We need a bench SMT pick-and-place machine with four nozzles and 50 feeder slots, for small electronics firms that run their own short lines. They do their own repairs, so one fitter with hand tools should be able to change a motor, belt or drive where the machine stands. Plan on 200 a year. We're a sheet-metal and machining shop, and we can't make moulds or press dies for this.

Boards go up to 300 x 170 mm and down to 60 mm wide. They come in on the left and leave on the right, on neighbours' belts 374 mm above the bench. Top and bottom, only the outer 5 mm along each long edge may be touched (IPC-SMEMA-9851). Parts run from 0402 chips to packages 35 mm square, 6 mm high and 20 g. I want 5,000 parts an hour, placed within 0.1 mm. The tape feeders are the air-driven CL type: 16 mm apart, two 4 mm pins 102 mm apart, and an air port in the foot 18 mm ahead of the front pin.

The space is 1.35 m wide and 1.5 m deep, with a shelf 1.2 m above the bench, and the covers have to open under it. The bench takes 250 kg. There's 220 V, with 600 W average to spare, and air at 5 to 6 bar on a 10 mm tube. It carries its own 17-inch monitor (VESA 100), keyboard and mouse, and people will lean on the keyboard, so allow 200 N there. Opening a cover has to stop all motion, and no nozzle may sink onto a board when the power goes.

## Design

### What the line asks for

At 5,000 parts an hour, four nozzles have 2.9 s for each round of pick, look and place. I size the gantry for 10 m/s² and 1 m/s. The worst loads are a quick stop with the head at the far end of its beam, and an operator leaning on the keyboard's front edge.

### Feeders on both sides of a still board

| Choice | Alternative | Why it loses |
|---|---|---|
| Two banks of 25 slots | One row of 50 | 49 x 16 = 784 mm, but all four nozzles share only 629 - 72 = 557 mm of X reach |
| Head moves in X and Y | Board moves in Y | Parts in wet paste would be shaken, and the conveyor must realign for every board |
| Four cameras in a row | One camera | Four stops a round instead of one |
| Nozzles 24 mm apart | 32 mm apart | All four could pick at once, but the head and camera row grow by 24 mm |

The last choice has a price. Nozzles 48 mm apart match three slots, so four parts take two pick strokes. From the front bank the round comes to about 2.65 s: picking 0.5, looking 0.2, travel 0.7 and placing 1.25. The camera row stands beside that bank, so parts from the rear travel for 1.0 s and take 2.95 s a round, just over the limit.

Larger packages go to a separate camera behind the conveyor. A head camera reads the board's marks.

### Driving the gantry from one side

An aluminium X beam rides on two Y rails 780 mm apart. One ball screw above the left rail drives it. A second screw would reduce twisting, but adds a servo that must stay in step. With about 16 kg moving, the twist is some 70 Nm. Over left blocks 72 mm apart that is 1.0 kN each, even if the right pair gives no help. A quick stop, from 1 m/s in 13 mm, is 38 m/s² and raises that to 3.7 kN.

| Axis | Needed | Available |
|---|---|---|
| Y, 20 x 20 screw | 160 N = 0.57 Nm, plus 0.34 Nm to spin the screw | 1.27 Nm rated |
| X, 16 x 20 screw | 50 N = 0.18 Nm, plus 0.11 Nm for the screw | 0.64 Nm rated |
| Z, toothed belt, 40 mm a turn | about 10 N, mostly return spring | 35 N running |
| Rotation, direct | 0.005 Nm for the largest part, half a turn in 0.1 s | 0.02 Nm |

A 20 mm lead gives 1 m/s at the servos' 3,000 rpm. The Y screw has up to 828 mm free between nut and front bearing. Its first whirl speed is πdc/8L² = 52 Hz, or 3,100 rpm, if both ends merely pivot. The nut's grip raises that, but this margin needs a test at the rear end of travel.

The X beam is 104 mm deep in Y and 20 mm thick, with a rib on top. Laid flat, it is stiffest against Y acceleration: 50 N at mid-span bends it by 0.004 mm.

### Keeping drive thrust out of the beam's tail

The Y screw runs 145 mm above its beam, and the motor stands behind the rear post. On an overhanging beam, 160 N would tip the screw's seat by about 0.04 mm, almost half the placement allowance. So the left rear post has a knee reaching under the motor's pedestal. Thrust goes through it to a ground steel bed. A double-row bearing fixes each screw at its motor end; the far bearing floats.

### Four slides, 24 mm apart

The carriages are 21 mm wide, which leaves 3 mm between them. The 42 mm Z motors don't fit side by side, so they stand in two staggered rows behind the head plate. A spring lifts each carriage without power, replacing four brakes. Hollow-shaft motors turn the nozzles and pass the vacuum.

The large nozzle holds 8.0 mm² x 0.08 N/mm² = 0.64 N, against 0.20 N for a 20 g part. Sideways and in rotation it relies on friction, so heavy parts must travel and turn more gently than the motors allow.

### Holding a board by 5 mm

Each rail's 3 mm belt runs out to both walls. A lip 3.5 to 5 mm from the edge lifts the board against steel tabs. A 10 mm cylinder gives 39 N at 5 bar, less its return spring. Two belt-linked lead screws move the rear rail between widths of 51 and 191 mm.

### Materials and processes

| Pieces | Material | Process | What it asks of the shape |
|---|---|---|---|
| Frame | S235 tube, 40 x 40 x 2 | Saw, weld | Square ends, vent holes |
| Cabinet, housings, hoods | DC01, 1.5 mm | Laser, fold; large shoulders rolled | Clinch nuts, since the sheet is too thin to tap |
| Console arms, backing plate, electrics plate | S235 sheet, 3 to 6 mm | Laser; tray arm folded | Threads cut straight into the 4 and 6 mm plates |
| Bed | S235, 15 mm | Plasma, grind to 14.5, drill | Flat faces, through holes |
| Gantry, head, conveyor | 6061-T6 | Mill | Straight profiles, open pockets |
| Idlers, pulleys, pivots | 6061-T6 | Turn | Round |
| Tabs, belt clamps, light cover | 304 | Laser | Flat |
| Head cover | 5052-H32 | Laser, fold | Flat pattern |
| Windows, diffuser | Acrylic | Laser | Flat |
| Own circuit boards | FR4 | Etch, place, reflow | Screw holes at the edge |

None needs a mould or die. The shop hours for 200 machines a year are still to be worked out. Guides, screws, motors, drives, valves, cameras, computer and console devices are bought.

### Cables, air and the stop circuit

The electrics lie under the bed, in the height that the 374 mm belt line leaves. Cables for the conveyor and front cameras pass the bed through closed entries. Those for the gantry and head rise through a grommet at the rear left and run through drag chains. Each feeder slot has its own air valve.

The stop button and both hood switches lie in series with the contactor, the servo drives' torque-off inputs and the cylinder valves. The computer stays on.

### Assembly and repair

1. Weld and coat the frame and lower cabinet; slide in the electrics.
2. Bolt down the bed, then fit cameras, conveyor and feeder plates.
3. Dowel the posts and Y beams; add the gantry, screws and servos.
4. Build the head, lay the chains, then fit housings, hoods and console.
5. Close the side doors, side panels and servo hatch last.

The left side panel gives access to both servos, and a plugged port in each motor housing reaches the coupling screws. The X servo draws out through the panel's opening. The Y servo must move back 16.5 mm to leave its motor housing but has only 3.5 mm to the rear wall; with that wall closed, the hoods, roof and left upper housing would have to come off first. So the wall has a screwed hatch over a hole of 64 x 74 mm, and the servo, 60 mm wide and 68 mm high with its sockets, draws straight back. The hole stops 3 mm short of the corner, to keep the weld there whole; what it costs in stiffness has to be checked. For a conveyor belt, the fitter removes a clamp bar and eases the take-up. The electrics plate slides out to the left, so the upstream conveyor may have to move aside.

### Check against the brief

| Target | Verdict |
|---|---|
| Four nozzles, 50 slots | Met |
| Boards 300 x 170, down to 60 wide; 5 mm edges | Length and width met: all four nozzles share 557 mm of X reach, and the rails open from 51 to 191. Edges still open: tabs and clamp lips end at exactly 5.0 mm, so both must be cut back by their tolerances |
| Belt at 374 mm | Met: ledge at 373 plus a 1 mm belt; feet trim it, upward only |
| CL feeders, 10 mm air tube, VESA 100 | Met; pin holes 102 mm apart, ports 18 mm ahead; feeders and vacuum are to be tested at 5 bar |
| 35 mm square, 6 mm high | Height met: 7 mm stays free above placed parts of equal height; the camera's view of 35 mm is to be tested |
| 20 g | Met for lifting; sideways and turning acceleration to be tested |
| 0402 chips | Met for size: the 0.5 mm chip covers the small nozzles' 0.3 mm bore even when picked 0.1 mm off its middle, while a 0.6 mm bore would be wider than the chip. The bore holds 0.07 mm² x 0.08 N/mm² = 0.006 N, against some 0.00002 N for the chip; picking is to be tested |
| 0.1 mm | To be tested |
| 5,000 an hour | To be tested; the estimate is 5,400 from the front bank but 4,900 from the rear, so the busiest reels must stand in front: with half the parts from each bank, a round averages 2.8 s, or about 5,140 an hour. At 5,000 that leaves 100 s an hour for board changes and mark reading, which must be worked out for the buyer's boards. It also takes four nozzles that suit the parts: the model has two small and two large, so a board of chips needs small ones on all four |
| Space | Met for the machine: 1,187 wide, 1,334 deep, 1,003 high, about 1,050 with a hood open; the overhang of loaded feeders is to be measured |
| 250 kg | To be checked with feeders: the machine alone is about 210 kg, which leaves 0.8 kg for each of 50 loaded feeders; if they weigh more, the bed or cabinet must get lighter |
| 220 V, 600 W average | Voltage met; power to be metered |
| 200 N on the keyboard | Screws hold: 38 Nm puts about 415 N on each upper M5, and a lean at the right end adds some 0.4 kN of shear, while an M5 button screw of class 8.8 breaks at about 9 kN. The tray's own strength and sag are to be tested |
| Covers stop motion | Met for both hoods, but through one channel without a safety relay, and the time to standstill must be measured; missed for the screwed side panels and servo hatch, which have no switch. All five covers and the stop button need two-contact switches on a safety relay with manual reset. As one contactor alone feeds the steppers, a second must stand in series; room for it on the electrics plate is still to be found |
| Nozzles stay up | To be tested; a spring lifts each carriage |
| Repair on site | To be tried with one fitter; the Y servo has at least 1 mm to spare on every side of its hatch's hole, so the hoods, roof and left housing stay on |

The feeder mouth below each hood stays open, so hand access there needs a risk assessment. Each hood must get a skirt down to the feeders, with dummies in empty slots; the gaps left there, and the board openings in both side panels, have to be worked out against a hand's reach, and changing a feeder may then mean a stop. The guide blocks have wipers, but the ball screws have no bellows. The end buffers take only a slow overrun. Some gantry dowel holes will need reaming at assembly. Several three-pin plugs on the head board are alike and rely on labels.

### Hands can still reach the moving head

The skirts and the safety relay with its switches and second contactor aren't yet in the model that follows. Both hold up its release for any run under power.

design.py (build123d, millimetres) builds the pieces and their assembly, and ends with product, the parts list, where each made piece names the folder of its shop programs. Part 1 of 5:

FILE: design.py
"""Bench pick-and-place machine with four nozzles and 50 feeder slots."""
import math
from collections import defaultdict
from itertools import product as cross

from build123d import *


UP, DOWN, RIGHT, LEFT, BACK, FRONT = (Vector(v) for v in ((0, 0, 1), (0, 0, -1), (1, 0, 0), (-1, 0, 0), (0, 1, 0), (0, -1, 0)))
CUT = Mode.SUBTRACT


def grid(xs, ys, zs):
    """Every point with one of these x, y and z."""
    return [Vector(p) for p in cross(*(v if isinstance(v, (tuple, list)) else (v,) for v in (xs, ys, zs)))]


def pm(half, middle=0):
    return (middle - half, middle + half)


def row(first, pitch, count):
    return tuple(first + k * pitch for k in range(count))


def shifted(points, by):
    return [p + Vector(by) for p in points]


# Standard screws and clinch nuts. Every screw on the gantry, head and conveyor is set with medium thread locker.
PITCH = {2: 0.4, 3: 0.5, 4: 0.7, 5: 0.8, 6: 1, 8: 1.25, 16: 2}
CLEAR = {2: 2.2, 3: 3.4, 4: 4.5, 5: 5.5, 6: 6.6, 8: 9}
CAP_HEAD = {2: 3.8, 3: 5.5, 4: 7, 5: 8.5, 6: 10, 8: 13}
COUNTERBORE = {3: 6.5, 4: 8, 5: 9.5, 6: 11, 8: 14}
KEY = {2: 1.5, 3: 2.5, 4: 3, 5: 4, 6: 5, 8: 6}
CLINCH = {3: (4.2, 6.3, 1.5), 4: (5.4, 7.9, 2), 5: (6.4, 8.7, 2)}  # hole, body, height
WELD_NUT, WELD_COLLAR = (9, 3.5), (6, 0.5)  # DIN 929 M4: flats and height, and the collar that centres it
PANEL_HOLE, PANEL_KEYWAY = 22.4, (3.2, 24.1)  # IEC 60947-5-1 pilot devices: the keyway's width, and the size across hole and keyway
DOWEL, DOWEL_HOLE, DOWEL_SLIP = (6, 20), 5.98, 6.02
SLOT_M3 = 3.6
LEAD_IN, PRESS, FLAT = 0.5, 0.01, 0.5  # FLAT: depth of the flat under a set screw

# Cabinet: x from its middle, y from its front face, z from the floor
WIDTH, DEPTH, UNDERSIDE, SEAM, TOP = 900, 1140, 15, 290, 790
SIDE, MID_Y = WIDTH / 2, DEPTH / 2
SHEET, BEND_R = 1.5, 2
RECESS_X, RECESS_DEPTH = (-222, 263), 380
RECESS_MID = sum(RECESS_X) / 2
OPENING_X = (-245, 340)
OPENING_MID = sum(OPENING_X) / 2
SHOULDER_R, SEAM_GAP = 80, 1
ACCESS_SIZE, ACCESS_Z = (400, 140), 126
ACCESS_SCREWS = grid((-186, 0, 186), 0, pm(64))
GROMMET_Y, GROMMET_Z, GROMMET_HOLE = 320, 232, 34
ISOLATOR_AT, ISOLATOR_WINDOW, ISOLATOR_SUNK = Vector(-336, 0, 171), 82, 20
ISOLATOR_SCREWS, ISOLATOR_SHAFT, ISOLATOR_LENGTH = grid(pm(18), pm(18), 0), 8, 62  # four-screw mounting under the knob
PC_BUTTON_AT = Vector(311, 0, 208)
DOOR_OPENING, DOOR_AT, LAP = (1020, 205), Vector(0, MID_Y, 152.5), 18  # a screwed door on each side, for the electrics
DOOR_SCREWS = grid(0, row(-(DOOR_OPENING[0] + LAP) / 2, (DOOR_OPENING[0] + LAP) / 3, 4), pm((DOOR_OPENING[1] + LAP) / 2))
FAN_SCREWS = grid(0, pm(41.25), pm(41.25))  # a 92 mm fan in the middle of each door
MAINS_AT, REGULATOR_AT, BULKHEAD_AT, SWITCH_LEAD_AT = Vector(120, 0, 0), *grid((-100, -30, 30), 0, 28)  # on the rear panel
GLANDS = [MAINS_AT, BULKHEAD_AT, SWITCH_LEAD_AT]
REGULATOR_SCREWS = shifted(grid(pm(28), 0, 19), REGULATOR_AT)
PANEL_AT, PANEL_SIZE, PANEL_SUNK = Vector(-347, 0, 502), (112, 242), 11
PANEL_SCREWS = grid(pm(49), 0, (-105, 0, 105))
LAMP_AT, SELECTOR_AT, STOP_AT = grid(0, 0, row(66, -71, 3))
TOWER_AT = Vector(-309, 130, TOP)
HOUSING_TAB_Y, HOUSING_TAB, HOUSING_TAB_HOLE = (60, DEPTH - 60), 24, 14
HOUSING_SCREWS = grid((-SIDE + HOUSING_TAB_HOLE, OPENING_X[0] - HOUSING_TAB_HOLE, OPENING_X[1] + HOUSING_TAB_HOLE, SIDE - HOUSING_TAB_HOLE), HOUSING_TAB_Y, SEAM)
CHEEK_LEG, CHEEK_ARCH = 88, 720
SIDE_OPENING, SIDE_OPENING_R, SIDE_PANEL_AT = (1040, 432), 40, Vector(0, MID_Y, 534)  # a screwed panel on each housing, for the drives
SIDE_PANEL_SCREWS = grid(0, row(-450, 300, 4), pm((SIDE_OPENING[1] + LAP) / 2)) + grid(0, pm((SIDE_OPENING[0] + LAP) / 2), 0)
HATCH_AT, HATCH_OPENING = Vector(-415, DEPTH, 620), (64, 74)  # a screwed hatch in the left housing's rear wall, through which the Y servo draws out
HATCH_SCREWS = grid((-440, -374), DEPTH, pm((HATCH_OPENING[1] + LAP) / 2, HATCH_AT.Z))
BOARD_GATE = (280, 70, 365)  # width, height and middle of the opening for the conveyor
DECK_WINDOW = (680, 284)
DECK_DUCTS = grid((-330, 410), 100, SEAM) + grid((-350, -300), 1090, SEAM)  # cable ways with grommets

# Roof and hoods
ROOF_TOP, HINGE_Y, HINGE_RISE, HINGE_X = 786, 300, 8, pm(177)
HINGE_SCREWS, HINGE_LEAF = grid(pm(15), 17, 0), 4
ROOF_SCREWS = grid(0, (350, MID_Y, DEPTH - 350), 768)
HOOD_GAP, HOOD_EDGE, HOOD_CORNER, HOOD_OPENS = 3, 578, 35, 70
HOOD_HALF = (OPENING_X[1] - OPENING_X[0]) / 2 - HOOD_GAP
WINDOW_SIZE, WINDOW_Z, PANE_SIZE, PANE = (456, 71), 652, (490, 102), 3
PANE_STUDS = grid(row(-192, 128, 4), HOOD_GAP, pm(44, WINDOW_Z))
STRUT_FOOT, STRUT_HEAD, STRUT_EYE, STRUT_STANDOFF = Vector(0, 225, 766), Vector(0, 85, 738), 8, 9  # the struts leave a shut hood shut and hold an open one up
HOOD_REST_AT, HOOD_REST_D = Vector(0, 72, 720), 16
HOOD_SWITCH_SCREWS = grid(0, 67, pm(9, 640))
LIGHT_SCREWS, WORK_LEAD_AT = grid(pm(150), HINGE_Y + 2, 774), Vector(0, 325, 745)

# Console
MONITOR_ARM = 5
MONITOR_AT, MONITOR_SIZE, SCREEN_SIZE, SCREEN_RISE = Vector(549, -MONITOR_ARM, 757), (368, 320), (338, 270), 11
VESA = grid(pm(50), 0, pm(50))  # VESA 100, M4
MONITOR_ARM_SCREWS = grid((385, 430), 0, (630, 685))
MONITOR_LEAD_AT, KEYBOARD_LEAD_AT, LEAD_HOLE = Vector(407, 0, 657), Vector(400, 0, 446.5), 24  # passes a moulded HDMI or USB-A plug
TRAY_X, TRAY_Y, TRAY_Z, TRAY_LIP, TRAY = (281, 727), (-190, -3), 431, 13, 2
TRAY_ARM_X, TRAY_ARM_LOW, TRAY_ARM_TIP, TRAY_ARM, TRAY_GUSSET = (343, 717), 353, 396, 3, 125
TRAY_ARM_Z = (362, 397)
TRAY_ARM_SCREWS, TRAY_ARM_SPARE = grid((358, 434), 0, TRAY_ARM_Z), grid(476, 0, TRAY_ARM_Z)
SHELF_X, SHELF_DEPTH, SHELF_Z = (558, TRAY_X[1]), 150, 338
TRAY_TUBE, TRAY_TUBE_Y = (25, 12, 1.5, 2), -108  # width, height, wall and corner; it ties the mouse shelf to the arm's gusset
TRAY_TUBE_LENGTH = SHELF_X[0] - TRAY_ARM_X[0] - TRAY_ARM
BACKING, BACKING_Z = 6, (350, 700)  # takes both arms inside the right housing

# Welded frame of 40 x 40 x 2 tube
TUBE, TUBE_WALL, TUBE_R = 40, 2, 4
FRAME_X, FOOT_Y, POST_Y, CROSS_Y = pm(377), (70, DEPTH - 70), (205, 865), (405, DEPTH - 405)
FLOOR_TOP, PAD = UNDERSIDE + SHEET, 12
BED_Z, BED, BED_PLATE = 295.5, 14.5, 15  # ground from 15 plate
BED_TOP = BED_Z + BED
SILL_LENGTH, TOP_TUBE_LENGTH = FOOT_Y[1] - FOOT_Y[0] - TUBE, POST_Y[1] - POST_Y[0] + TUBE
LEG_LENGTH, CROSS_LENGTH = BED_Z - PAD - 2 * TUBE - FLOOR_TOP, FRAME_X[1] - FRAME_X[0] - TUBE
BED_BOLTS = grid(FRAME_X, (290, MID_Y, 780), BED_TOP) + grid(FRAME_X[0], POST_Y[1], BED_TOP)  # the bed is shimmed flat on the welded pads; the last takes the Y thrust

# Bed
BED_X, BED_Y, BED_NOTCH = (-440, 400), (140, 930), 290
ENTRY_SIZE, ENTRY_WINDOW, ENTRY_HOLES, ENTRY_SCREWS = (68, 30, 6), (44, 20), grid(row(-16, 8, 5), 0, 0), grid(pm(28), 0, 0)  # closed cable entries
ENTRIES = [Pos(20, 485, BED_TOP), Pos(180, 490, BED_TOP), Pos(322, 520, BED_TOP) * Rot(0, 0, 90)]
TAPE_SLOT_HALF, TAPE_SLOT_Y = 207, (342, RECESS_DEPTH + SHEET)  # spent tape falls through the bed into the recess
CHUTE_HALF, CHUTE_Z, CHUTE_LIP, CHUTE_SCREWS = 202, (258, 311.5), 11, grid(row(-170, 170, 3), RECESS_DEPTH, 272)

# Feeder banks, for Yamaha CL feeders at 16 pitch
FEED_X, SLOTS, SLOT_PITCH = 20, 25, 16
SLOT_X = row(-SLOT_PITCH * (SLOTS - 1) / 2, SLOT_PITCH, SLOTS)
FEEDER_HALF, FEEDER_Y, FEEDER_Z = 235, (200, 340), (302, 322)
FEEDER_BOLTS, FEEDER_DOWELS = grid((-215, -72, 72, 215), 308, FEEDER_Z[1]), grid(pm(222), 326, BED_TOP)
FEEDER_DOWEL_SLOT = (8, 6.04)  # one dowel fixes the plate in a reamed hole; the other clocks it in a slot that points at the first
FEEDER_PIN_Y = (226, 328)
FEEDER_PORTS, FEEDER_PORT = grid(SLOT_X, 208, FEEDER_Z[0]), 2.5  # the seal in each Yamaha CL feeder's foot stands on its air port
MANIFOLD_Y, MANIFOLD_Z, VALVE_OUTLET = 257, 271, Vector(0, -35, 23.5)
MANIFOLD_SCREWS = grid(pm(203), pm(5.5, MANIFOLD_Y), FEEDER_Z[1])
MANIFOLD_TAPS = [Vector(p.X, p.Y - MANIFOLD_Y, FEEDER_Z[0] - MANIFOLD_Z) for p in MANIFOLD_SCREWS]
BAR_HALF, BAR_Z, BAR_STEM, BAR_Y = 218, (341, 374), 68, (392, DEPTH - 394)
BAR_SCREWS = grid(pm(61), 0, (330, 357)) + grid(pm(50), 0, 363)

# Upward cameras
NOZZLE_PITCH = 24
NOZZLE_X = row(-1.5 * NOZZLE_PITCH, NOZZLE_PITCH, 4)
CAMERA_Y, CAMERA_BLOCK_Y, CAMERA_BLOCK_TOP = 419, (-25, 21), 368
CAMERA_SCREWS, CAMERA_BOLTS = grid(NOZZLE_X, CAMERA_BLOCK_Y[1], (331, 341)), grid(pm(61), 0, CAMERA_BLOCK_TOP)
LIGHT_SIZE, LIGHT_WINDOW, LIGHT_HOLES = (124, 42), 15, grid(pm(57), pm(16), 0)
FINE_CAMERA_AT, FINE_CAMERA, FINE_CAMERA_SCREWS = Vector(160, 684, BED_TOP), (52, 62), grid(pm(31), 0, 0)  # behind the rear rail at its widest
BAR_STAND, BAR_STAND_BOLTS = 14, grid(pm(33), 7, 0)

# Conveyor: a rail's y counts from its inner face toward the board
CONVEYOR_Y, BOARD_WIDTH, BOARD_NARROWEST = 455, 191, 51
RAIL_Z, RAIL, RAIL_LEAD_IN, RAIL_GROOVE = (336, 378), 10, (14, 3.5), (750, 3.6, 1)
EDGE, LIP = 5, 1.5  # IPC-SMEMA-9851: belt, clamp and tabs keep within 5 of the board's edge
FLAT_BELT, BELT_Y, BELT_Z = (3, 1), 0.2, 373
PULLEY_AT, PULLEY_D, IDLER_D, IDLER_SUNK, IDLER_LEAD_IN = Vector(420, 0, 336), 34, 14, 1.5, 0.3
NOSES = grid(pm(SIDE - IDLER_D / 2 - FLAT_BELT[1]), 0, BELT_Z - IDLER_D / 2)  # carry the belt out to both walls
TAKE_UP_AT, TAKE_UP = Vector(392, 0, 355), 5  # slides so far each way in its slot
TAB_X, TAB_SIZE, TAB_HOLES = tuple(FEED_X + x for x in (-158, -55, 55, 158)), (40, RAIL + EDGE, 3), pm(10)
CYLINDER_Z, TABLE_TOP, CLAMP_STROKE, STOP_STROKE, STOP_X = 342.5, 14.5, 5, 15, 220
CLAMP_HALF, CLAMP_OFFSET, CLAMP_Y, CLAMP_Z, CLAMP_WEB = 178, 110, (EDGE - LIP, 17), (CYLINDER_Z + TABLE_TOP, 372.5), 4  # the cylinder stands toward the stop
CLAMP_GUIDE_X, CLAMP_RAIL_Z, CLAMP_RAIL_HOLES, CLAMP_BLOCK_Z = pm(58), (318, 356), pm(10, 337), 335.5  # two MGN9 keep each bar level
CYLINDER_SCREWS, TABLE_SCREWS = grid(pm(15), 0, 0), grid(pm(12), 12, TABLE_TOP)
BOARD_SENSOR_X, BOARD_SENSOR_Z = (-280, 160, 340), 342
AMPLIFIER_AT = Vector(162, 0, 357)
AMPLIFIER_SCREWS = shifted(grid(0, 0, pm(10)), AMPLIFIER_AT)
GUIDE_X, WIDTH_SCREW_OFFSET, WIDTH_SCREW_Z = (-240, 250), 32, 331.5
GUIDE_Y, GUIDE_HOLES, GUIDE_HEIGHT = (515, 715), row(527.5, 25, 8), 13  # MGN12
UPRIGHT, UPRIGHT_X, UPRIGHT_TOP = 12, (-14, 46), 372
UPRIGHT_SCREWS, STAND_BOLTS = grid((-4, 36), 0, 360), grid((-4, 36), -22, 0)
CARRIER_BLOCK_Y = 26
CARRIER_SCREWS = grid(pm(10), pm(7.5, CARRIER_BLOCK_Y), 0)
SUPPORT_Y, SUPPORT_HEIGHT, SUPPORT_BOLTS = 702, 34, grid(pm(15), UPRIGHT / 2, 0)
WIDTH_PULLEY_Y = SUPPORT_Y + UPRIGHT + 1
JOCKEY_AT, JOCKEY_RANGE, JOCKEY_STAND, JOCKEY_BOLTS = Vector(-168, WIDTH_PULLEY_Y - 1, 360), (-10, 4), 3, grid(pm(7), -16, 0)  # tensions the width belt
WIDTH_MOTOR_Y, WIDTH_MOTOR_BOLTS = WIDTH_PULLEY_Y + 52, grid(pm(17), -15, 0)
WIDTH_HOME_AT = Vector(GUIDE_X[1] + 20, 649, BED_TOP)  # under the carrier
SENSOR, SENSOR_SEAT, SENSOR_SPOT, SENSOR_GAP = 8, 6, 14, 1  # inductive: its height, its screw's seat, from screw to spot, and from spot to target
NEMA17_SCREWS, NEMA17_PILOT = grid(pm(15.5), pm(15.5), 0), 22  # NEMA 17

# Y axis
Y_TRAVEL, GANTRY_Y, GANTRY_Y_MAX = 679, 880, 885
Y_BEAM_X = (-416, 364)  # set deep into both housings, to give the full X travel
Y_BEAM, Y_BEAM_Z, Y_BEAM_Y = 40, (434, 470), (108, 1049)
POST, POST_FOOT = 70, (120, 14)
POST_BOLTS, POST_TOP_BOLTS, POST_DOWELS = pm(50), pm(15), pm(25)
KNEE = (30, 94)  # the left rear post reaches under the pedestal: heights of its underside at the root and at the tip
RAIL_SHOULDER = 3  # the left Y rail and the X rail lie against a shoulder; the right rail and both end stands are set by running the axis through
Y_RAIL, Y_RAIL_Y, Y_RAIL_HOLES, Y_GUIDE_HEIGHT = (20, 15.5), (150, 971), row(175, 60, 14), 28  # EG20
Y_BLOCK_Y, Y_BLOCK_HOLES = (-21, 51), grid(pm(16), pm(16), 0)
BUFFER_SIZE, BUFFER_SEAT, BUFFER_SCREWS = (28, 16, 19), 9, grid(pm(7), 0, 0)
Y_BUFFER_Y = (141.5, 979.5)  # every buffer is met 1 past the travel and may give 2.5; the end sensors stop the axis before it
Y_SCREW_Z, Y_STAND_Y, Y_STAND = 615, Y_BEAM_Y[0], 12
Y_STAND_BOLTS, PEDESTAL_BOLTS, PEDESTAL_DOWELS = grid(pm(14), 127, Y_BEAM_Z[1]), grid(0, (1004, 1039), Y_BEAM_Z[1]), grid(pm(12), 1021.5, Y_BEAM_Z[1])
PEDESTAL, PEDESTAL_SEAT = 55, 38
Y_SENSORS = grid(Y_BEAM / 2, (297 + SENSOR_SPOT, 956 - SENSOR_SPOT), 452)  # end and home, on the right beam: the flag covers each over the last 25 of the travel

# Motor housing of both screws: z along the screw from the servo's face, y up
SERVO, SERVO_PILOT, SERVO_SCREWS = 60, 50, grid(pm(24.75), pm(24.75), 0)  # 60 frame, PCD 70
HOUSING, HOUSING_BOLTS, HOUSING_DOWELS = 47, grid(pm(23.5), SERVO / 2, (19, 38)), grid(pm(23.5), -SERVO / 2, 28.5)
NIP, FLOAT = 0.1, 1  # the fixed bearing stands proud for the retainer to clamp; the far one has room to slide
PORT_AT, PORT = Vector(0, SERVO / 2, 18), 28.5  # reaches the coupling's screws
TRAY_TAPS = grid((-13, -3), SERVO / 2, 40)
COUPLING_D, COUPLING_Z, COUPLING_HUB, COUPLING_SCREWS = 34, (4, 30), 12, grid(10, 5, (12.5, 23.5))
SERVO_SHAFT, LOCKNUT = 16.5, 4
FIXED_BEARING, FLOATING_BEARING, SMALL_BEARING, IDLER_BEARING = (12, 28, 12), (10, 26, 8), (5, 16, 5), (3, 10, 4)  # 3001, 6000, 625 and 623: bore, outside, width
RETAINER, RETAINER_SCREWS = (50, 22, 3), grid(pm(14), pm(14), 0)
BALL_SCREW_LEAD, NUT_LENGTH, NUT_FLANGE = 20, 40, 10

# Gantry: y from the X rail's seat
X_TRAVEL, HEAD_X, HEAD_X_MAX = 629, -191, 288.5
SADDLE_Z, SADDLE, SADDLE_HALF, SADDLE_Y = Y_BEAM_Z[1] + Y_GUIDE_HEIGHT, 12, 21.5, (-56, 86)
SADDLE_BOLTS, SADDLE_DOWELS = (14, 50, 78), [Vector(-13, 21), Vector(13, 79)]  # the dowels are tight in saddle and beam, and hold the gantry square
X_BEAM_Z, X_BEAM_DEPTH, RIB_Y, RIB_X, RIB_TOP = (503, 523), 104, 62, (-300, 330), 535
X_BEAM_X = (Y_BEAM_X[0] - SADDLE_HALF, 390.5)
X_RAIL, X_RAIL_X, X_RAIL_Z, X_RAIL_HOLES, X_GUIDE_HEIGHT = (15, 12.5), (-385.5, 333.5), 513, row(-360, 60, 12), 24  # EG15
X_SCREW_Y, X_SCREW_Z, X_MOTOR_FACE, X_STAND_X = 30, 553, -370, 358
X_STAND_BOLTS = grid(384, pm(9, X_SCREW_Y), X_BEAM_Z[1])
X_BUFFERS = grid((X_RAIL_X[0] - BUFFER_SIZE[0] / 2, X_RAIL_X[1] + BUFFER_SIZE[0] / 2), 0, SADDLE_Z + SADDLE + BUFFER_SIZE[1] / 2)
X_SENSORS = grid((-290.5 + SENSOR_SPOT, 318.5 - SENSOR_SPOT), 5, X_BEAM_Z[1])  # home and end: the nut bracket covers each over the last 25 of the travel
FLAG_Y, FLAG, FLAG_SCREWS = (66, 96), 2, grid(380, (72, 90), X_BEAM_Z[1])
Y_NUT_Y, Y_NUT_FOOT, Y_NUT_FOOT_Y = (73, 93), 44, (61, X_BEAM_DEPTH)
Y_NUT_BOLTS, Y_NUT_SCREWS = grid(pm(15), (67.5, 98.5), X_BEAM_Z[1]), grid(pm(16.6), pm(16.6), 0)
Y_NUT_D, X_NUT_D, X_NUT_SCREWS = 36, 28, grid(pm(13.4), pm(13.4), 0)  # DIN 69051 flanged nuts
MAST_X, MAST_ARM = (11, 22), 10  # carries the Y chain's moving end

CHAIN_HEIGHT, CHAIN_WALL, CHAIN_PITCH = 22, 1.5, 20
Y_CHAIN = dict(width=30, lower=58, upper=362, radius=50)
X_CHAIN = dict(width=36, lower=92, upper=260, radius=75)
CHAIN_TRAY_X, CHAIN_TRAY_Z, CHAIN_TRAY = (-442, -408), (651, 675), 2  # above the screw, as the beam leaves no room beside it
Y_CHAIN_AT = Vector(CHAIN_TRAY_X[1] - Y_CHAIN["width"] / 2, GANTRY_Y + Y_NUT_Y[1] - Y_CHAIN["upper"], CHAIN_TRAY_Z[0] + CHAIN_TRAY + CHAIN_HEIGHT / 2 + Y_CHAIN["radius"])
X_CHAIN_AT = Vector(80, 83, RIB_TOP + CHAIN_HEIGHT / 2 + X_CHAIN["radius"])
CHAIN_SCREW = 11  # from each end

# Head: x from its middle, y from the X rail's seat
HEAD_HALF, HEAD_WIDE, HEAD_Z, HEAD_WAIST = 48.5, 56, (458, 679), 586
HEAD_Y = (-X_GUIDE_HEIGHT - 8, -X_GUIDE_HEIGHT)
X_BLOCK_X = pm(24)
X_BLOCK_SCREWS, X_NUT_BOLTS = grid(X_BLOCK_X, HEAD_Y[0], pm(13, X_RAIL_Z)), grid(X_BLOCK_X, HEAD_Y[0], pm(12, X_SCREW_Z))
X_NUT_X, X_NUT_HALF = (25, 55), 18
Z_TRAVEL, BUFFER_TRAVEL, NOZZLE_Y, NOZZLE_TIP = 20, 4.5, -66, 397
Z_RAIL_Z, Z_RAIL_HOLES, Z_BLOCK_Z, Z_GUIDE_HEIGHT = (490, 545), row(497.5, 20, 3), 530, 10  # MGN9
Z_BLOCK_HOLES = grid(pm(7.5), pm(5), 0)
Z_STOPS = grid(8, HEAD_Y[0], (491.5, 548.5))  # keep the block on its rail, 1 past each end of the travel
Z_MOTOR_Z, Z_IDLER_Z, Z_HOME_Z = (612, 656, 612, 656), 560, 579
Z_MOTOR_RANGE = (-3, 1)  # each motor slides down its slots to take the belt, and up to tension it
GT2_D, GT2_BELT, GT2_BELT_AT, GT2_PULLEY = 12.2, (6, 1.4), 8.5, 16  # 20 teeth of 2 mm
CARRIAGE_FLOOR, FINGER_Y, FINGER_Z = (470, 474), (-60, -54), (541, 601)
BELT_CLAMP, BELT_SQUEEZE = 3, 0.3
CLAMP_SCREWS, SPRING_X, SPRING_Z = grid(GT2_D / 2 + GT2_BELT[1] - BELT_SQUEEZE, sum(FINGER_Y) / 2, (587, 596)), 3.5, 575
R_MOTOR_SCREWS = grid(pm(8), pm(8), 0)  # NEMA 8
SHELF, HEAD_SHELF_Y = 6, (FINGER_Y[0], 101)
SHELF_TOP, HEAD_WINDOW_Y = HEAD_Z[1] + SHELF, 40
HEAD_SHELF_SCREWS = grid((-22, -2, 26), sum(HEAD_Y) / 2, SHELF_TOP)
EJECTOR_SCREWS = grid(NOZZLE_X, (-12, 28), SHELF_TOP)
COVER_Y, COVER_TOP, COVER_SCREWS = -92, 700, grid(pm(HEAD_HALF), sum(HEAD_Y) / 2, (472, 568))
FIDUCIAL_SCREWS = grid(0, HEAD_Y[0], (470, 484))

# Electrics
PLATE_SIZE, PLATE_Z, PLATE = (660, 270), FLOOR_TOP + PAD, 4
PLATE_TOP = PLATE_Z + PLATE
PLATE_BOLTS = grid(pm(312), pm(118, MID_Y), PLATE_TOP)
PCB, SPACER = 1.6, 6
CONTROLLER_SIZE, VALVE_BOARD_SIZE, HEAD_BOARD_SIZE, BOARD_MARGIN = (150, 96), (150, 62), (96, 56), 4
CONTROLLER_AT, VALVE_BOARD_AT, HEAD_BOARD_AT = Vector(-10, 488, PLATE_TOP), Vector(-10, 575, PLATE_TOP), Vector(0, 71, HEAD_Z[1])
# The middle of each plug on its board
CONTROLLER_PLUGS = {**dict(zip(("supply", "left fan", "right fan", "lamp", "tower", "work light", "camera light", "contactor"), grid(row(-60.5, 7.5, 8), -37, 0))),
                    **dict(zip(("stop", "front hood", "rear hood", "selector", "x home", "y home", "width home", "board sensors"), grid(row(8, 7.5, 8), -37, 0))),
                    **dict(zip(("servo 0", "servo 1", "pressure", "head bus", "valve board"), grid(row(-58, 12, 5), 37, 0))),
                    **dict(zip(("usb", "stepper 0", "stepper 1", "stepper 2", "cylinders"), grid(row(11, 12, 5), 37, 0))),
                    **dict(zip(("x end", "y end"), grid(68, pm(8), 0)))}
VALVE_PLUGS = {"supply": Vector(-58, -23), "link": Vector(-36, -23), "bank 0": Vector(-35, 22), "bank 1": Vector(35, 22)}
HEAD_PLUG_X = row(-30, 20, 4)
HEAD_PLUGS = {"supply": Vector(-34, -21), "bus": Vector(34.5, -22),
              **{f"{name} {k}": Vector(x * spread + dx, y) for k, x in enumerate(HEAD_PLUG_X, 1) for name, spread, dx, y in (("ejector", 1, -4.6, 24), ("home", 1, 4.6, 24), ("r", 1, 0, 18), ("z", 0.7, 0, -22))}}
LIGHT_LEAD_AT = Vector(50, -2)
# Units on the plate: size, and the middle of each; two screws stand FOOT_TAB beyond the ends in y
UNITS = {"Computer": ((200, 150, 70), [(190, 535)]), "Servo drive": ((40, 130, 160), [(-270, 550), (-220, 550)]), "Power supply": ((90, 200, 50), [(-142, 555)]),
         "Stepper driver": ((20, 50, 70), [(120, 667), (150, 667), (180, 667)]), "Mains filter": ((50, 46, 30), [(-245, 667)]), "Cylinder valves": ((60, 46, 36), [(245, 667)]),
         "Air distributor": ((24, 120, 24), [(312, MID_Y)])}
AIR_PORTS = grid(0, row(-48, 16, 7), 36)  # the last one is the inlet
FOOT_TAB = 6
PLATE_EARTH_AT, BED_EARTH_AT, CHEEK_EARTH_AT = Vector(76, 612, PLATE_TOP), Vector(-330, 165, BED_TOP), Vector(0, 30, 340)
FLOOR_EARTH_AT = Vector(-336, 500, FLOOR_TOP)
DIN_RAIL_AT, DIN_RAIL_SCREWS = Vector(4, 662, PLATE_TOP), grid(pm(92), 0, 0)
DIN_DEVICES = {"Breaker": (-52, 36, 74), "Contactor": (-6, 45, 86), "Terminals": (46, 48, 48), "Fuse holder": (79, 17.5, 64)}  # place on the rail, width, height


# Features

def seat(at, z=UP, x=None):
    """A place with its z along the given way."""
    return Location(Plane(origin=at, x_dir=x if x is not None else BACK if abs(Vector(z).X) > 0.9 else RIGHT, z_dir=z))


def placed(place, points):
    return [(place * Pos(p)).position for p in points]


def block(xs, ys, zs, mode=Mode.ADD):
    with Locations(Vector(sum(xs), sum(ys), sum(zs)) / 2):
        Box(*(abs(b - a) for a, b in (xs, ys, zs)), mode=mode)


def rods(points, way, d, length, mode=Mode.ADD):
    with Locations(*[seat(p, way) for p in points]):
        Cylinder(d / 2, length, align=(Align.CENTER, Align.CENTER, Align.MIN), mode=mode)


def disc(d, z0, z1, mode=Mode.ADD):
    rods([(0, 0, z0)], UP, d, z1 - z0, mode)


def holes(points, way, d, depth):
    rods(points, way, d, depth, CUT)


def cones(points, way, mouth, d):
    with Locations(*[seat(p, way) for p in points]):
        Cone(mouth / 2, d / 2, (mouth - d) / 2, align=(Align.CENTER, Align.CENTER, Align.MIN), mode=CUT)


def seats(points, way, d, depth):
    """Bores that fit, with their lead-in."""
    holes(points, way, d, depth)
    cones(points, way, d + 2 * LEAD_IN, d)


def tapped(points, way, m, depth):
    """Blind threads, drilled three pitches deeper."""
    holes(points, way, m, depth)
    holes(points, way, round(m - PITCH[m] + 0.01, 1), depth + 3 * PITCH[m])


def dowel_holes(points, way, d):
    """Blind holes for half a dowel, drilled deeper than they are reamed."""
    holes(points, way, d, DOWEL[1] / 2 + 1)
    holes(points, way, DOWEL[0] - 0.2, DOWEL[1] / 2 + 3)


def counterbored(points, way, m, through, sunk=None):
    holes(points, way, CLEAR[m], through)
    holes(points, way, COUNTERBORE[m], sunk or m + 0.5)


def countersunk(points, way, m, through):
    holes(points, way, CLEAR[m], through)
    cones(points, way, 2.24 * m, CLEAR[m])


def outline(corners):
    """A polygon of (u, v) or (u, v, corner radius)."""
    with BuildSketch() as sketch:
        Polygon(*[c[:2] for c in corners], align=None)
        for u, v, *radius in corners:
            if radius and radius[0]:
                fillet(sketch.vertices().sort_by_distance((u, v, 0))[0], radius[0])
    return sketch.sketch


def rect(us, vs, r=0):
    return [(us[0], vs[0], r), (us[1], vs[0], r), (us[1], vs[1], r), (us[0], vs[1], r)]


def sweep_along(axis, span, sketch, mode=Mode.ADD):
    """Extrudes a sketch drawn in (y, z), (x, z) or (x, y) along x, y or z."""
    plane, way = {"x": (Plane.YZ, RIGHT), "y": (Plane.XZ, BACK), "z": (Plane.XY, UP)}[axis]
    extrude(Pos(way * min(span)) * (plane * sketch), abs(span[1] - span[0]), dir=way, mode=mode)


def prism(axis, span, corners, mode=Mode.ADD):
    sweep_along(axis, span, outline(corners), mode)


def windows(axis, span, middles, width, height, r, mode=CUT):
    with BuildSketch() as sketch:
        with Locations(*middles):
            RectangleRounded(width, height, r)
    sweep_along(axis, span, sketch.sketch, mode)


def slots(span, points, width, travel):
    """Upright slots along y, in which what stands at the points can move so far down and up."""
    with BuildSketch() as sketch:
        with Locations(*[(p.X, p.Z + sum(travel) / 2) for p in points]):
            SlotCenterToCenter(travel[1] - travel[0], width, rotation=90)
    sweep_along("y", span, sketch.sketch, CUT)


def folded(axis, span, line, t=SHEET, r=BEND_R):
    """Sheet bent along a line of corners; the metal lies to the left of it."""
    ways = [(Vector(b) - Vector(a)).normalized() for a, b in zip(line, line[1:])]
    near, far = [], []
    for corner, before, after in zip(line, ways[:1] + ways, ways + ways[-1:]):
        turn = before.cross(after).Z
        other = Vector(corner) + UP.cross(before + after) * (t / (1 + before.dot(after)))
        near.append((*corner, 0 if abs(turn) < 1e-6 else r + t * (turn > 0)))
        far.append((other.X, other.Y, 0 if abs(turn) < 1e-6 else r + t * (turn < 0)))
    prism(axis, span, near + far[::-1])


def flange(a, b, out, rise, height, t=SHEET, r=BEND_R, relief=0):
    """Folds an edge square: a to b is its outside corner, out points off the sheet and rise along the flange."""
    a, b, zone = Vector(a), Vector(b), r + t
    along, length = (b - a).normalized(), (b - a).length
    plane = lambda origin: Plane(origin=origin, x_dir=out, z_dir=out.cross(rise))
    if relief:
        for start in (a - along * relief, b):
            extrude(plane(start) * outline(rect((-zone - t, 1), (-1, t + 1))), relief, dir=along, mode=CUT)
    extrude(plane(a) * outline(rect((-zone, 1), (-1, t + 1))), length, dir=along, mode=CUT)
    extrude(plane(a) * outline([(-zone - 1, 0), (0, 0, zone), (0, height), (-t, height), (-t, t, r), (-zone - 1, t)]), length, dir=along)


def turned(profile, mode=Mode.ADD):
    """Revolves (diameter, z) corners about z."""
    revolve(Plane.XZ * outline([(d / 2, z, *r) for d, z, *r in profile]), Axis.Z, mode=mode)


def hexagon(flats, z0, z1, mode=Mode.ADD):
    with BuildSketch() as sketch:
        RegularPolygon(flats / 2, 6, major_radius=False)
    sweep_along("z", (z0, z1), sketch.sketch, mode)


def board_holes(size):
    return grid(pm(size[0] / 2 - BOARD_MARGIN) + (0,) * (size[0] > 100), pm(size[1] / 2 - BOARD_MARGIN), 0)


def unit_screws(name):
    size, middles = UNITS[name]
    return [p for x, y in middles for p in grid(x, pm(size[1] / 2 + FOOT_TAB, y), PLATE_TOP)]


def half_turn(x):
    """Takes what stands at the front to the rear."""
    return Pos(2 * x, DEPTH, 0) * Rot(0, 0, 180)


BANKS = [Pos(FEED_X, 0, 0), half_turn(FEED_X) * Pos(FEED_X, 0, 0)]
RECESSES = [Pos(RECESS_MID, 0, 0), half_turn(RECESS_MID) * Pos(RECESS_MID, 0, 0)]
BED_POST_DOWELS = grid(Y_BEAM_X, [y + d for y in POST_Y for d in POST_DOWELS], BED_TOP)
X_HOUSING = seat((X_MOTOR_FACE, X_SCREW_Y, X_SCREW_Z), RIGHT, BACK)
Y_HOUSING = seat((Y_BEAM_X[0], Y_BEAM_Y[1], Y_SCREW_Z), FRONT, RIGHT)
X_CHAIN_FOOT = Vector(X_CHAIN_AT.X - X_CHAIN["lower"] + CHAIN_SCREW, X_CHAIN_AT.Y, RIB_TOP)
X_CHAIN_HEAD = Vector(X_CHAIN_AT.X - X_CHAIN["upper"] + CHAIN_SCREW - HEAD_X, X_CHAIN_AT.Y, SHELF_TOP)
Y_CHAIN_FOOT = Y_CHAIN_AT + Vector(0, Y_CHAIN["lower"] - CHAIN_SCREW, -Y_CHAIN["radius"] - CHAIN_HEIGHT / 2)
Y_CHAIN_HEAD = Y_CHAIN_AT + Vector(0, Y_CHAIN["upper"] - CHAIN_SCREW - GANTRY_Y, Y_CHAIN["radius"] - CHAIN_HEIGHT / 2)
CHAIN_PAIR = pm(8)
CHAIN_TRAY_SCREWS = [Vector(p.X, y, p.Z) for p in placed(Y_HOUSING, TRAY_TAPS) for y in (Y_STAND_Y + Y_STAND / 2, p.Y)]
X_SCREW_LENGTH, Y_SCREW_LENGTH = X_STAND_X - X_MOTOR_FACE, Y_BEAM_Y[1] - Y_STAND_Y - Y_STAND


# Frame and lower cabinet

def box_tube(length, width, height, wall, r):
    with BuildPart() as part:
        windows("z", (0, length), [(0, 0)], width, height, r, Mode.ADD)
        windows("z", (0, length), [(0, 0)], width - 2 * wall, height - 2 * wall, r - wall)
        holes([(-width / 2, 0, length / 2)], RIGHT, 6, wall)  # vent for welding
    return part.part


def frame_tube(length):
    return box_tube(length, TUBE, TUBE, TUBE_WALL, TUBE_R)


def make_sill_tube():
    return frame_tube(SILL_LENGTH)


def make_leg_tube():
    return frame_tube(LEG_LENGTH)


def make_top_tube():
    return frame_tube(TOP_TUBE_LENGTH)


def make_cross_tube():
    return frame_tube(CROSS_LENGTH)


def make_tube_cap():
    with BuildPart() as part:
        windows("z", (0, TUBE_WALL), [(0, 0)], TUBE - TUBE_WALL, TUBE - TUBE_WALL, TUBE_R - 1, Mode.ADD)
    return part.part


def tapped_block(height, m):
    with BuildPart() as part:
        block(pm(TUBE / 2), pm(TUBE / 2), (0, height))
        disc(m, 0, height, CUT)
    return part.part


def make_foot_block():
    return tapped_block(TUBE, 16)


def make_pad():
    return tapped_block(PAD, 8)


def cabinet_plan():
    """The H that lies inside the lower walls."""
    x, left, right, deep, r = SIDE - SHEET, RECESS_X[0] - SHEET, RECESS_X[1] + SHEET, RECESS_DEPTH + SHEET, BEND_R
    front = [(-x, SHEET, r), (left, SHEET), (left, deep, r + SHEET), (right, deep, r + SHEET), (right, SHEET), (x, SHEET, r)]
    return front + [(u, DEPTH - v, *radius) for u, v, *radius in front[::-1]]


def make_floor():
    with BuildPart() as part:
        prism("z", (0, SHEET), cabinet_plan())
        holes(grid(FRAME_X, FOOT_Y, 0), UP, 18, SHEET)
        holes([FLOOR_EARTH_AT + DOWN * FLOOR_TOP], UP, WELD_COLLAR[0], SHEET)
    return part.part


def make_deck():
    with BuildPart() as part:
        prism("z", (-SHEET, 0), cabinet_plan())
        windows("z", (-SHEET, 0), [(0, MID_Y)], *DECK_WINDOW, 10)
        windows("z", (-SHEET, 0), [(p.X, p.Y) for p in BED_BOLTS], TUBE + 10, TUBE + 10, 2)
        holes(shifted(DECK_DUCTS, DOWN * SEAM), DOWN, GROMMET_HOLE, SHEET)
        holes(shifted(HOUSING_SCREWS, DOWN * SEAM), DOWN, CLINCH[5][0], SHEET)
    return part.part


def lower_wall(side):
    """Front, side and rear of one column, with the opening for its door."""
    x, inner = side * SIDE, RECESS_X[side > 0]
    line = [(inner, 0), (x, 0), (x, DEPTH), (inner, DEPTH)]
    with BuildPart() as part:
        folded("z", (UNDERSIDE, SEAM), line[::side])
        windows("x", pm(2 * SHEET, x), [(DOOR_AT.Y, DOOR_AT.Z)], *DOOR_OPENING, 10)
        holes(shifted(DOOR_SCREWS, DOOR_AT + RIGHT * x), LEFT * side, CLINCH[4][0], SHEET)
        if side < 0:
            windows("y", (0, SHEET), [(ISOLATOR_AT.X, ISOLATOR_AT.Z)], ISOLATOR_WINDOW, ISOLATOR_WINDOW, 6)
        else:
            holes([PC_BUTTON_AT], BACK, 12.2, SHEET)
    return part.part


def make_left_lower_wall():
    return lower_wall(-1)


def make_right_lower_wall():
    return lower_wall(1)


def make_side_door():
    with BuildPart() as part:
        windows("x", (-SHEET, 0), [(0, 0)], *(v + 2 * LAP for v in DOOR_OPENING), 6, Mode.ADD)
        windows("x", (-SHEET, 0), [(y, 0) for y in row(-32, 8, 9)], 4, 70, 1.5)  # the fan's grille
        holes(DOOR_SCREWS + FAN_SCREWS, LEFT, CLEAR[4], SHEET)
    return part.part


def make_recess_wall():
    half = RECESS_X[1] - RECESS_MID
    with BuildPart() as part:
        folded("z", (UNDERSIDE, SEAM), [(-half, SHEET), (-half, RECESS_DEPTH), (half, RECESS_DEPTH), (half, SHEET)])
        windows("y", pm(2 * SHEET, RECESS_DEPTH), [(0, ACCESS_Z)], ACCESS_SIZE[0] - 56, ACCESS_SIZE[1] - 36, 8)
        holes(shifted(ACCESS_SCREWS, (0, RECESS_DEPTH, ACCESS_Z)) + CHUTE_SCREWS, BACK, CLINCH[4][0], SHEET)
        holes([(-SIDE, GROMMET_Y, GROMMET_Z)], RIGHT, GROMMET_HOLE, WIDTH)
    return part.part


def make_tape_chute():
    low, top = CHUTE_Z
    with BuildPart() as part:
        folded("x", pm(CHUTE_HALF), [(RECESS_DEPTH, low), (RECESS_DEPTH, top), (RECESS_DEPTH + CHUTE_LIP, top + CHUTE_LIP)])
        holes(CHUTE_SCREWS, FRONT, CLEAR[4], SHEET)
    return part.part


def make_access_panel():
    with BuildPart() as part:
        windows("y", (-SHEET, 0), [(0, 0)], *ACCESS_SIZE, 2, Mode.ADD)
        holes(ACCESS_SCREWS, FRONT, CLEAR[4], SHEET)
    return part.part


def make_supply_panel():
    with BuildPart() as part:
        add(make_access_panel())
        holes(GLANDS, FRONT, 16.2, SHEET)
        holes(REGULATOR_SCREWS, FRONT, CLINCH[4][0], SHEET)
    return part.part


def make_isolator_pocket():
    half = ISOLATOR_WINDOW / 2 + 4
    with BuildPart() as part:
        folded("z", pm(half), [(-half, SHEET), (-half, ISOLATOR_SUNK), (half, ISOLATOR_SUNK), (half, SHEET)])
        holes([(0, ISOLATOR_SUNK, 0)], BACK, 14, SHEET)
        holes([(p.X, ISOLATOR_SUNK, p.Y) for p in ISOLATOR_SCREWS], BACK, CLEAR[4], SHEET)
    return part.part


# Upper housings, roof and hoods

def housing_band(xs):
    folded("x", xs, [(DEPTH, SEAM + SEAM_GAP), (DEPTH, TOP), (0, TOP), (0, SEAM + SEAM_GAP)], r=SHOULDER_R - SHEET)


def make_left_band():
    with BuildPart() as part:
        housing_band((-SIDE, OPENING_X[0]))
        windows("y", (0, SHEET), [(PANEL_AT.X, PANEL_AT.Z)], *PANEL_SIZE, 12)
        holes([TOWER_AT], DOWN, 16.2, SHEET)
        windows("y", (DEPTH - SHEET, DEPTH), [(HATCH_AT.X, HATCH_AT.Z)], *HATCH_OPENING, 3)
        holes(HATCH_SCREWS, FRONT, CLINCH[4][0], SHEET)
    return part.part


def make_right_band():
    with BuildPart() as part:
        housing_band((OPENING_X[1], SIDE))
        holes(MONITOR_ARM_SCREWS + TRAY_ARM_SCREWS, BACK, CLEAR[5], SHEET)
        holes([MONITOR_LEAD_AT, KEYBOARD_LEAD_AT], BACK, LEAD_HOLE, SHEET)
    return part.part


def make_backing_plate():
    with BuildPart() as part:
        prism("y", (0, BACKING), rect((OPENING_X[1] + SHEET, SIDE - SHEET), BACKING_Z, 3))
        holes(MONITOR_ARM_SCREWS + TRAY_ARM_SCREWS, BACK, 5, BACKING)
        holes([MONITOR_LEAD_AT, KEYBOARD_LEAD_AT], BACK, LEAD_HOLE, BACKING)
    return part.part


def housing_plate():
    """A plate inside the band, from x = 0 inward, with a tab at each end for the deck."""
    r = SHOULDER_R - SHEET
    prism("x", (0, SHEET), [(SHEET, SEAM + SEAM_GAP), (DEPTH - SHEET, SEAM + SEAM_GAP), (DEPTH - SHEET, TOP - SHEET, r), (SHEET, TOP - SHEET, r)])
    for y in HOUSING_TAB_Y:
        flange((0, y - 18, SEAM), (0, y + 18, SEAM), DOWN, RIGHT, HOUSING_TAB, relief=2)
    holes(grid(HOUSING_TAB_HOLE, HOUSING_TAB_Y, SEAM), UP, CLEAR[5], SHEET)


def make_housing_side():
    with BuildPart() as part:
        housing_plate()
        windows("x", (0, SHEET), [(SIDE_PANEL_AT.Y, SIDE_PANEL_AT.Z)], *SIDE_OPENING, SIDE_OPENING_R)
        holes(shifted(SIDE_PANEL_SCREWS, SIDE_PANEL_AT), RIGHT, CLINCH[4][0], SHEET)
    return part.part


def make_side_panel():
    with BuildPart() as part:
        windows("x", (-SHEET, 0), [(0, 0)], *(v + 2 * LAP for v in SIDE_OPENING), SIDE_OPENING_R + LAP, Mode.ADD)
        windows("x", (-SHEET, 0), [(0, BOARD_GATE[2] - SIDE_PANEL_AT.Z)], *BOARD_GATE[:2], 10)
        holes(SIDE_PANEL_SCREWS, LEFT, CLEAR[4], SHEET)
    return part.part


def make_servo_hatch():
    with BuildPart() as part:
        prism("y", (DEPTH, DEPTH + SHEET), rect((-SIDE, HATCH_AT.X + HATCH_OPENING[0] / 2 + LAP), pm(HATCH_OPENING[1] / 2 + LAP, HATCH_AT.Z), 6))
        holes(HATCH_SCREWS, BACK, CLEAR[4], SHEET)
    return part.part


def make_housing_cheek():
    with BuildPart() as part:
        housing_plate()
        prism("x", (0, SHEET), [(CHEEK_LEG, 0), (DEPTH - CHEEK_LEG, 0), (DEPTH - CHEEK_LEG, CHEEK_ARCH, 10), (CHEEK_LEG, CHEEK_ARCH, 10)], CUT)
        both = lambda p: [p, Vector(0, DEPTH - p.Y, p.Z)]
        holes(ROOF_SCREWS + both(HOOD_REST_AT), RIGHT, CLINCH[4][0], SHEET)
        holes(both(STRUT_FOOT), RIGHT, CLINCH[5][0], SHEET)
        holes(HOOD_SWITCH_SCREWS, RIGHT, CLINCH[3][0], SHEET)
        holes(both(WORK_LEAD_AT)[1:], RIGHT, 14, SHEET)
        holes(both(CHEEK_EARTH_AT), RIGHT, WELD_COLLAR[0], SHEET)
    return part.part


def make_panel_pocket():
    half = PANEL_SIZE[0] / 2 + 5
    with BuildPart() as part:
        folded("z", pm(PANEL_SIZE[1] / 2 + 5), [(-half, SHEET), (-half, PANEL_SUNK), (half, PANEL_SUNK), (half, SHEET)])
        windows("y", pm(2 * SHEET, PANEL_SUNK), [(0, 0)], 70, 210, 8)
        holes(shifted(PANEL_SCREWS, BACK * PANEL_SUNK), BACK, CLINCH[3][0], SHEET)
    return part.part


def make_switch_panel():
    with BuildPart() as part:
        windows("y", (-SHEET, 0), [(0, 0)], PANEL_SIZE[0] - 1, PANEL_SIZE[1] - 1, 11.5, Mode.ADD)
        holes(PANEL_SCREWS, FRONT, CLEAR[3], SHEET)
        holes([LAMP_AT, SELECTOR_AT, STOP_AT], FRONT, PANEL_HOLE, SHEET)
        for at in (LAMP_AT, SELECTOR_AT, STOP_AT):
            block(pm(PANEL_KEYWAY[0] / 2), (-SHEET, 0), (at.Z, at.Z + PANEL_KEYWAY[1] - PANEL_HOLE / 2), CUT)
    return part.part

def make_roof():
    half, ys, gap = HOOD_HALF + HOOD_GAP, (HINGE_Y + 2, DEPTH - HINGE_Y - 2), BEND_R + 2 * SHEET
    with BuildPart() as part:
        block(pm(half), ys, (ROOF_TOP - SHEET, ROOF_TOP))
        windows("z", pm(2 * SHEET, ROOF_TOP), list(cross(pm(half), ys)), 2 * gap, 2 * gap, 1)
        for x, out in zip(pm(half), (LEFT, RIGHT)):
            flange((x, ys[0] + gap, ROOF_TOP), (x, ys[1] - gap, ROOF_TOP), out, DOWN, 30)
        for y, out in zip(ys, (FRONT, BACK)):
            flange((gap - half, y, ROOF_TOP), (half - gap, y, ROOF_TOP), out, DOWN, 20)
        holes(shifted(ROOF_SCREWS, LEFT * half), RIGHT, CLEAR[4], 2 * half)
        holes([p for x in HINGE_X for q in shifted(HINGE_SCREWS, (x, HINGE_Y, ROOF_TOP)) for p in (q, Vector(q.X, DEPTH - q.Y, q.Z))], DOWN, CLINCH[4][0], SHEET)
        holes(LIGHT_SCREWS, BACK, CLEAR[3], SHEET)
    return part.part


def make_hood_skin():
    with BuildPart() as part:
        folded("x", pm(HOOD_HALF), [(HINGE_Y - 2, ROOF_TOP), (HOOD_GAP, ROOF_TOP), (HOOD_GAP, HOOD_EDGE)], r=SHOULDER_R - SHEET)
        fillet(part.edges().filter_by(Axis.Y).group_by(Axis.Z)[0], HOOD_CORNER)
        windows("y", pm(2 * SHEET, HOOD_GAP), [(0, WINDOW_Z)], *WINDOW_SIZE, 12)
        holes(PANE_STUDS, BACK, 3, SHEET)
        holes([Vector(x + p.X, HINGE_Y - p.Y, ROOF_TOP) for x in HINGE_X for p in HINGE_SCREWS], DOWN, CLINCH[4][0], SHEET)
    return part.part


def make_hood_cheek():
    front, top, low, rest = HOOD_GAP + SHEET, ROOF_TOP - SHEET, HOOD_EDGE + HOOD_CORNER + 2, HOOD_REST_AT.Z + HOOD_REST_D / 2
    with BuildPart() as part:
        prism("x", pm(SHEET / 2), [(front, low), (55, low, 8), (55, rest, 4), (140, rest, 10), (195, 776, 10), (HINGE_Y - 2, 776, 4), (HINGE_Y - 2, top), (front, top, SHOULDER_R - SHEET)])
        holes([STRUT_HEAD + LEFT * SHEET], RIGHT, CLINCH[5][0], 2 * SHEET)
    return part.part


def make_hood_pane():
    with BuildPart() as part:
        windows("y", (0, PANE), [(0, WINDOW_Z)], *PANE_SIZE, 6, Mode.ADD)
        holes(shifted(PANE_STUDS, FRONT * HOOD_GAP), BACK, 4, PANE)
    return part.part


def strut_pivot(collar):
    end = collar + STRUT_EYE + 0.2
    with BuildPart() as part:
        turned([(5.5, 0), (13, 0), (13, collar), (8, collar), (8, end - LEAD_IN), (8 - 2 * LEAD_IN, end), (5.5, end)])
    return part.part


def make_long_pivot():
    return strut_pivot(STRUT_STANDOFF)


def make_short_pivot():
    return strut_pivot(STRUT_STANDOFF - HOOD_GAP - SHEET)


# Console

def make_monitor_arm():
    x, z = MONITOR_AT.X, MONITOR_AT.Z
    with BuildPart() as part:
        prism("y", (-MONITOR_ARM, 0), [(371, 615, 5), (470, 615, 10), (x + 65, z - 65, 10), (x + 65, z + 65, 10), (x - 65, z + 65, 10), (440, 702, 10), (371, 702, 5)])
        holes(MONITOR_ARM_SCREWS, FRONT, CLEAR[5], MONITOR_ARM)
        holes([MONITOR_LEAD_AT], FRONT, LEAD_HOLE + 8, MONITOR_ARM)
        holes(shifted(VESA, (x, 0, z)), FRONT, CLEAR[4], MONITOR_ARM)
    return part.part


def make_tray_arm():
    (left, right), t = TRAY_ARM_X, TRAY_ARM
    with BuildPart() as part:
        prism("y", (-t, 0), [(left, TRAY_ARM_LOW), (465, TRAY_ARM_LOW), (right, TRAY_ARM_TIP, 3), (right, TRAY_Z), (left, TRAY_Z)])
        flange((left + 14, 0, TRAY_Z), (SHELF_X[0] - 6, 0, TRAY_Z), UP, FRONT, 60, t, t, relief=t)
        flange((left, 0, TRAY_ARM_LOW), (left, 0, TRAY_Z), LEFT, FRONT, TRAY_GUSSET, t, t)
        prism("x", (left, left + t), [(-20, TRAY_ARM_LOW), (-TRAY_GUSSET, TRAY_Z - 18), (-TRAY_GUSSET, TRAY_ARM_LOW)], CUT)
        holes(TRAY_ARM_SCREWS + TRAY_ARM_SPARE, FRONT, CLEAR[5], t)
    return part.part


def make_tray_tube():
    return box_tube(TRAY_TUBE_LENGTH, *TRAY_TUBE)


def make_keyboard_tray():
    gap = BEND_R + 2 * TRAY
    with BuildPart() as part:
        block(TRAY_X, TRAY_Y, (TRAY_Z, TRAY_Z + TRAY))
        windows("z", pm(2 * TRAY, TRAY_Z), [(x, TRAY_Y[0]) for x in TRAY_X], 2 * gap, 2 * gap, 1)
        for x, out in zip(TRAY_X, (LEFT, RIGHT)):
            flange((x, TRAY_Y[0] + gap, TRAY_Z), (x, TRAY_Y[1], TRAY_Z), out, UP, TRAY_LIP, TRAY)
        flange((TRAY_X[0] + gap, TRAY_Y[0], TRAY_Z), (TRAY_X[1] - gap, TRAY_Y[0], TRAY_Z), FRONT, UP, TRAY_LIP, TRAY)
    return part.part


def make_mouse_shelf():
    left, right, front = SHELF_X[0], SHELF_X[1], TRAY_Y[1] - SHELF_DEPTH
    with BuildPart() as part:
        folded("y", (front, TRAY_Y[1]), [(left, TRAY_Z), (left, SHELF_Z), (right, SHELF_Z), (right, TRAY_Z)])
        prism("x", (left, right), [(front, TRAY_Z - 40), (front + 30, TRAY_Z), (front, TRAY_Z)], CUT)
    return part.part


# Bed, feeder banks and cameras

def bed_threads():
    """The bed's tapped holes, by size."""
    on_bed = lambda points: [Vector(p.X, p.Y, BED_TOP) for p in points]
    screw_x = [x + WIDTH_SCREW_OFFSET for x in GUIDE_X]
    return {8: on_bed(grid(Y_BEAM_X, [y + d for y in POST_Y for d in POST_BOLTS], 0)),
            6: on_bed([p for bank in BANKS for p in placed(bank, FEEDER_BOLTS)]),
            5: on_bed([p for x in GUIDE_X for p in shifted(STAND_BOLTS, (x, CONVEYOR_Y - RAIL, 0))] + shifted(CAMERA_BOLTS, (FEED_X, CAMERA_Y, 0)) + placed(seat((FEED_X, BAR_Y[1], 0), UP, LEFT), BAR_STAND_BOLTS)),
            4: on_bed([p for x in screw_x for p in shifted(SUPPORT_BOLTS, (x, SUPPORT_Y, 0))] + shifted(WIDTH_MOTOR_BOLTS, (screw_x[1], WIDTH_MOTOR_Y, 0)) + shifted(FINE_CAMERA_SCREWS, FINE_CAMERA_AT)
                      + shifted(JOCKEY_BOLTS, JOCKEY_AT) + [p for entry in ENTRIES for p in placed(entry, ENTRY_SCREWS)] + [BED_EARTH_AT]),
            3: on_bed(grid(GUIDE_X, GUIDE_HOLES, 0) + [WIDTH_HOME_AT])}


def make_bed():
    left, right = pm(FEEDER_HALF + 5, FEED_X)
    end = lambda edge, notch: [(BED_X[0], edge, 8), (left, edge, 4), (left, notch, 8), (right, notch, 8), (right, edge, 4), (BED_X[1], edge, 8)]
    with BuildPart() as part:
        prism("z", (BED_Z, BED_TOP), end(BED_Y[0], BED_NOTCH) + end(BED_Y[1], DEPTH - BED_NOTCH)[::-1])
        for entry in ENTRIES:
            extrude(entry * outline(rect(*(pm(v / 2) for v in ENTRY_WINDOW), 7.5)), BED, dir=DOWN, mode=CUT)
        for ys in (TAPE_SLOT_Y, [DEPTH - y for y in TAPE_SLOT_Y[::-1]]):
            prism("z", (BED_Z, BED_TOP), rect(pm(TAPE_SLOT_HALF, FEED_X), ys, 7.5), CUT)
        holes([FINE_CAMERA_AT], DOWN, 44, BED)
        holes(BED_BOLTS, DOWN, CLEAR[8], BED)
        holes([p for bank in BANKS for p in placed(bank, FEEDER_DOWELS)] + BED_POST_DOWELS, DOWN, DOWEL_HOLE, BED)
        for m, points in bed_threads().items():
            holes(points, DOWN, m, BED)
    return part.part


def make_feeder_plate():
    low, top = FEEDER_Z
    with BuildPart() as part:
        prism("z", FEEDER_Z, rect(pm(FEEDER_HALF), FEEDER_Y, 6))
        block(pm(FEEDER_HALF), (BED_NOTCH - 1, FEEDER_Y[1]), (low, BED_TOP), CUT)
        windows("z", (top - 1, top), [(0, FEEDER_PIN_Y[0])], 2 * SLOT_X[-1] + 24, 14, 6)
        holes(grid(SLOT_X, FEEDER_PIN_Y, top), DOWN, 4.1, top - low)  # Yamaha CL locating pins
        counterbored(FEEDER_BOLTS, DOWN, 6, top - low)
        counterbored(MANIFOLD_SCREWS, DOWN, 4, top - low)
        holes(FEEDER_DOWELS[:1], UP, DOWEL_SLIP, top - BED_TOP)
        with BuildSketch(Plane.XY.offset(BED_TOP)):
            with Locations((FEEDER_DOWELS[1].X, FEEDER_DOWELS[1].Y)):
                SlotOverall(*FEEDER_DOWEL_SLOT)
        extrude(amount=top - BED_TOP, mode=CUT)
        tapped(FEEDER_PORTS, UP, 5, 6)
        holes(FEEDER_PORTS, UP, FEEDER_PORT, top - low)
    return part.part


def make_number_bar():
    with BuildPart() as part:
        half = [(BAR_STEM, BED_TOP + 1), (BAR_STEM, BAR_Z[0], 2), (BAR_HALF, BAR_Z[0], 3), (BAR_HALF, BAR_Z[1], 5)]
        prism("y", (0, 2), half + [(-u, *rest) for u, *rest in half[::-1]])
        holes(BAR_SCREWS, BACK, CLEAR[3], 2)
        holes(AMPLIFIER_SCREWS, BACK, CLINCH[3][0], 2)
    return part.part


def make_bar_stand():
    half = [(BAR_STEM, BED_TOP), (BAR_STEM, CAMERA_BLOCK_TOP), (44, CAMERA_BLOCK_TOP), (44, BED_TOP + 10, 4)]
    with BuildPart() as part:
        prism("y", (0, BAR_STAND), half + [(-u, *rest) for u, *rest in half[::-1]])
        holes(shifted(BAR_STAND_BOLTS, UP * BED_TOP), UP, CLEAR[5], 10)
        tapped(BAR_SCREWS, BACK, 3, 8)
    return part.part


def make_camera_block():
    front, rear = CAMERA_BLOCK_Y
    with BuildPart() as part:
        block(pm(BAR_STEM), CAMERA_BLOCK_Y, (BED_TOP, CAMERA_BLOCK_TOP))
        windows("z", (BED_TOP, CAMERA_BLOCK_TOP), [(0, -2)], 108, 26, 6)
        block(pm(30), (0, rear), (BED_TOP, BED_TOP + 12), CUT)  # cable way
        counterbored(CAMERA_BOLTS, DOWN, 5, CAMERA_BLOCK_TOP - BED_TOP, 38)
        holes(CAMERA_SCREWS, FRONT, CLEAR[3], 10)
        tapped(shifted(BAR_SCREWS, BACK * front), BACK, 3, 8)
        tapped(shifted(LIGHT_HOLES, UP * CAMERA_BLOCK_TOP), DOWN, 3, 7)
    return part.part


def light_frame(t):
    with BuildPart() as part:
        windows("z", (0, t), [(0, 0)], *LIGHT_SIZE, 2, Mode.ADD)
        windows("z", (0, t), [(x, 0) for x in NOZZLE_X], LIGHT_WINDOW, LIGHT_WINDOW, 2)
        holes(LIGHT_HOLES, UP, 3.2, t)
    return part.part
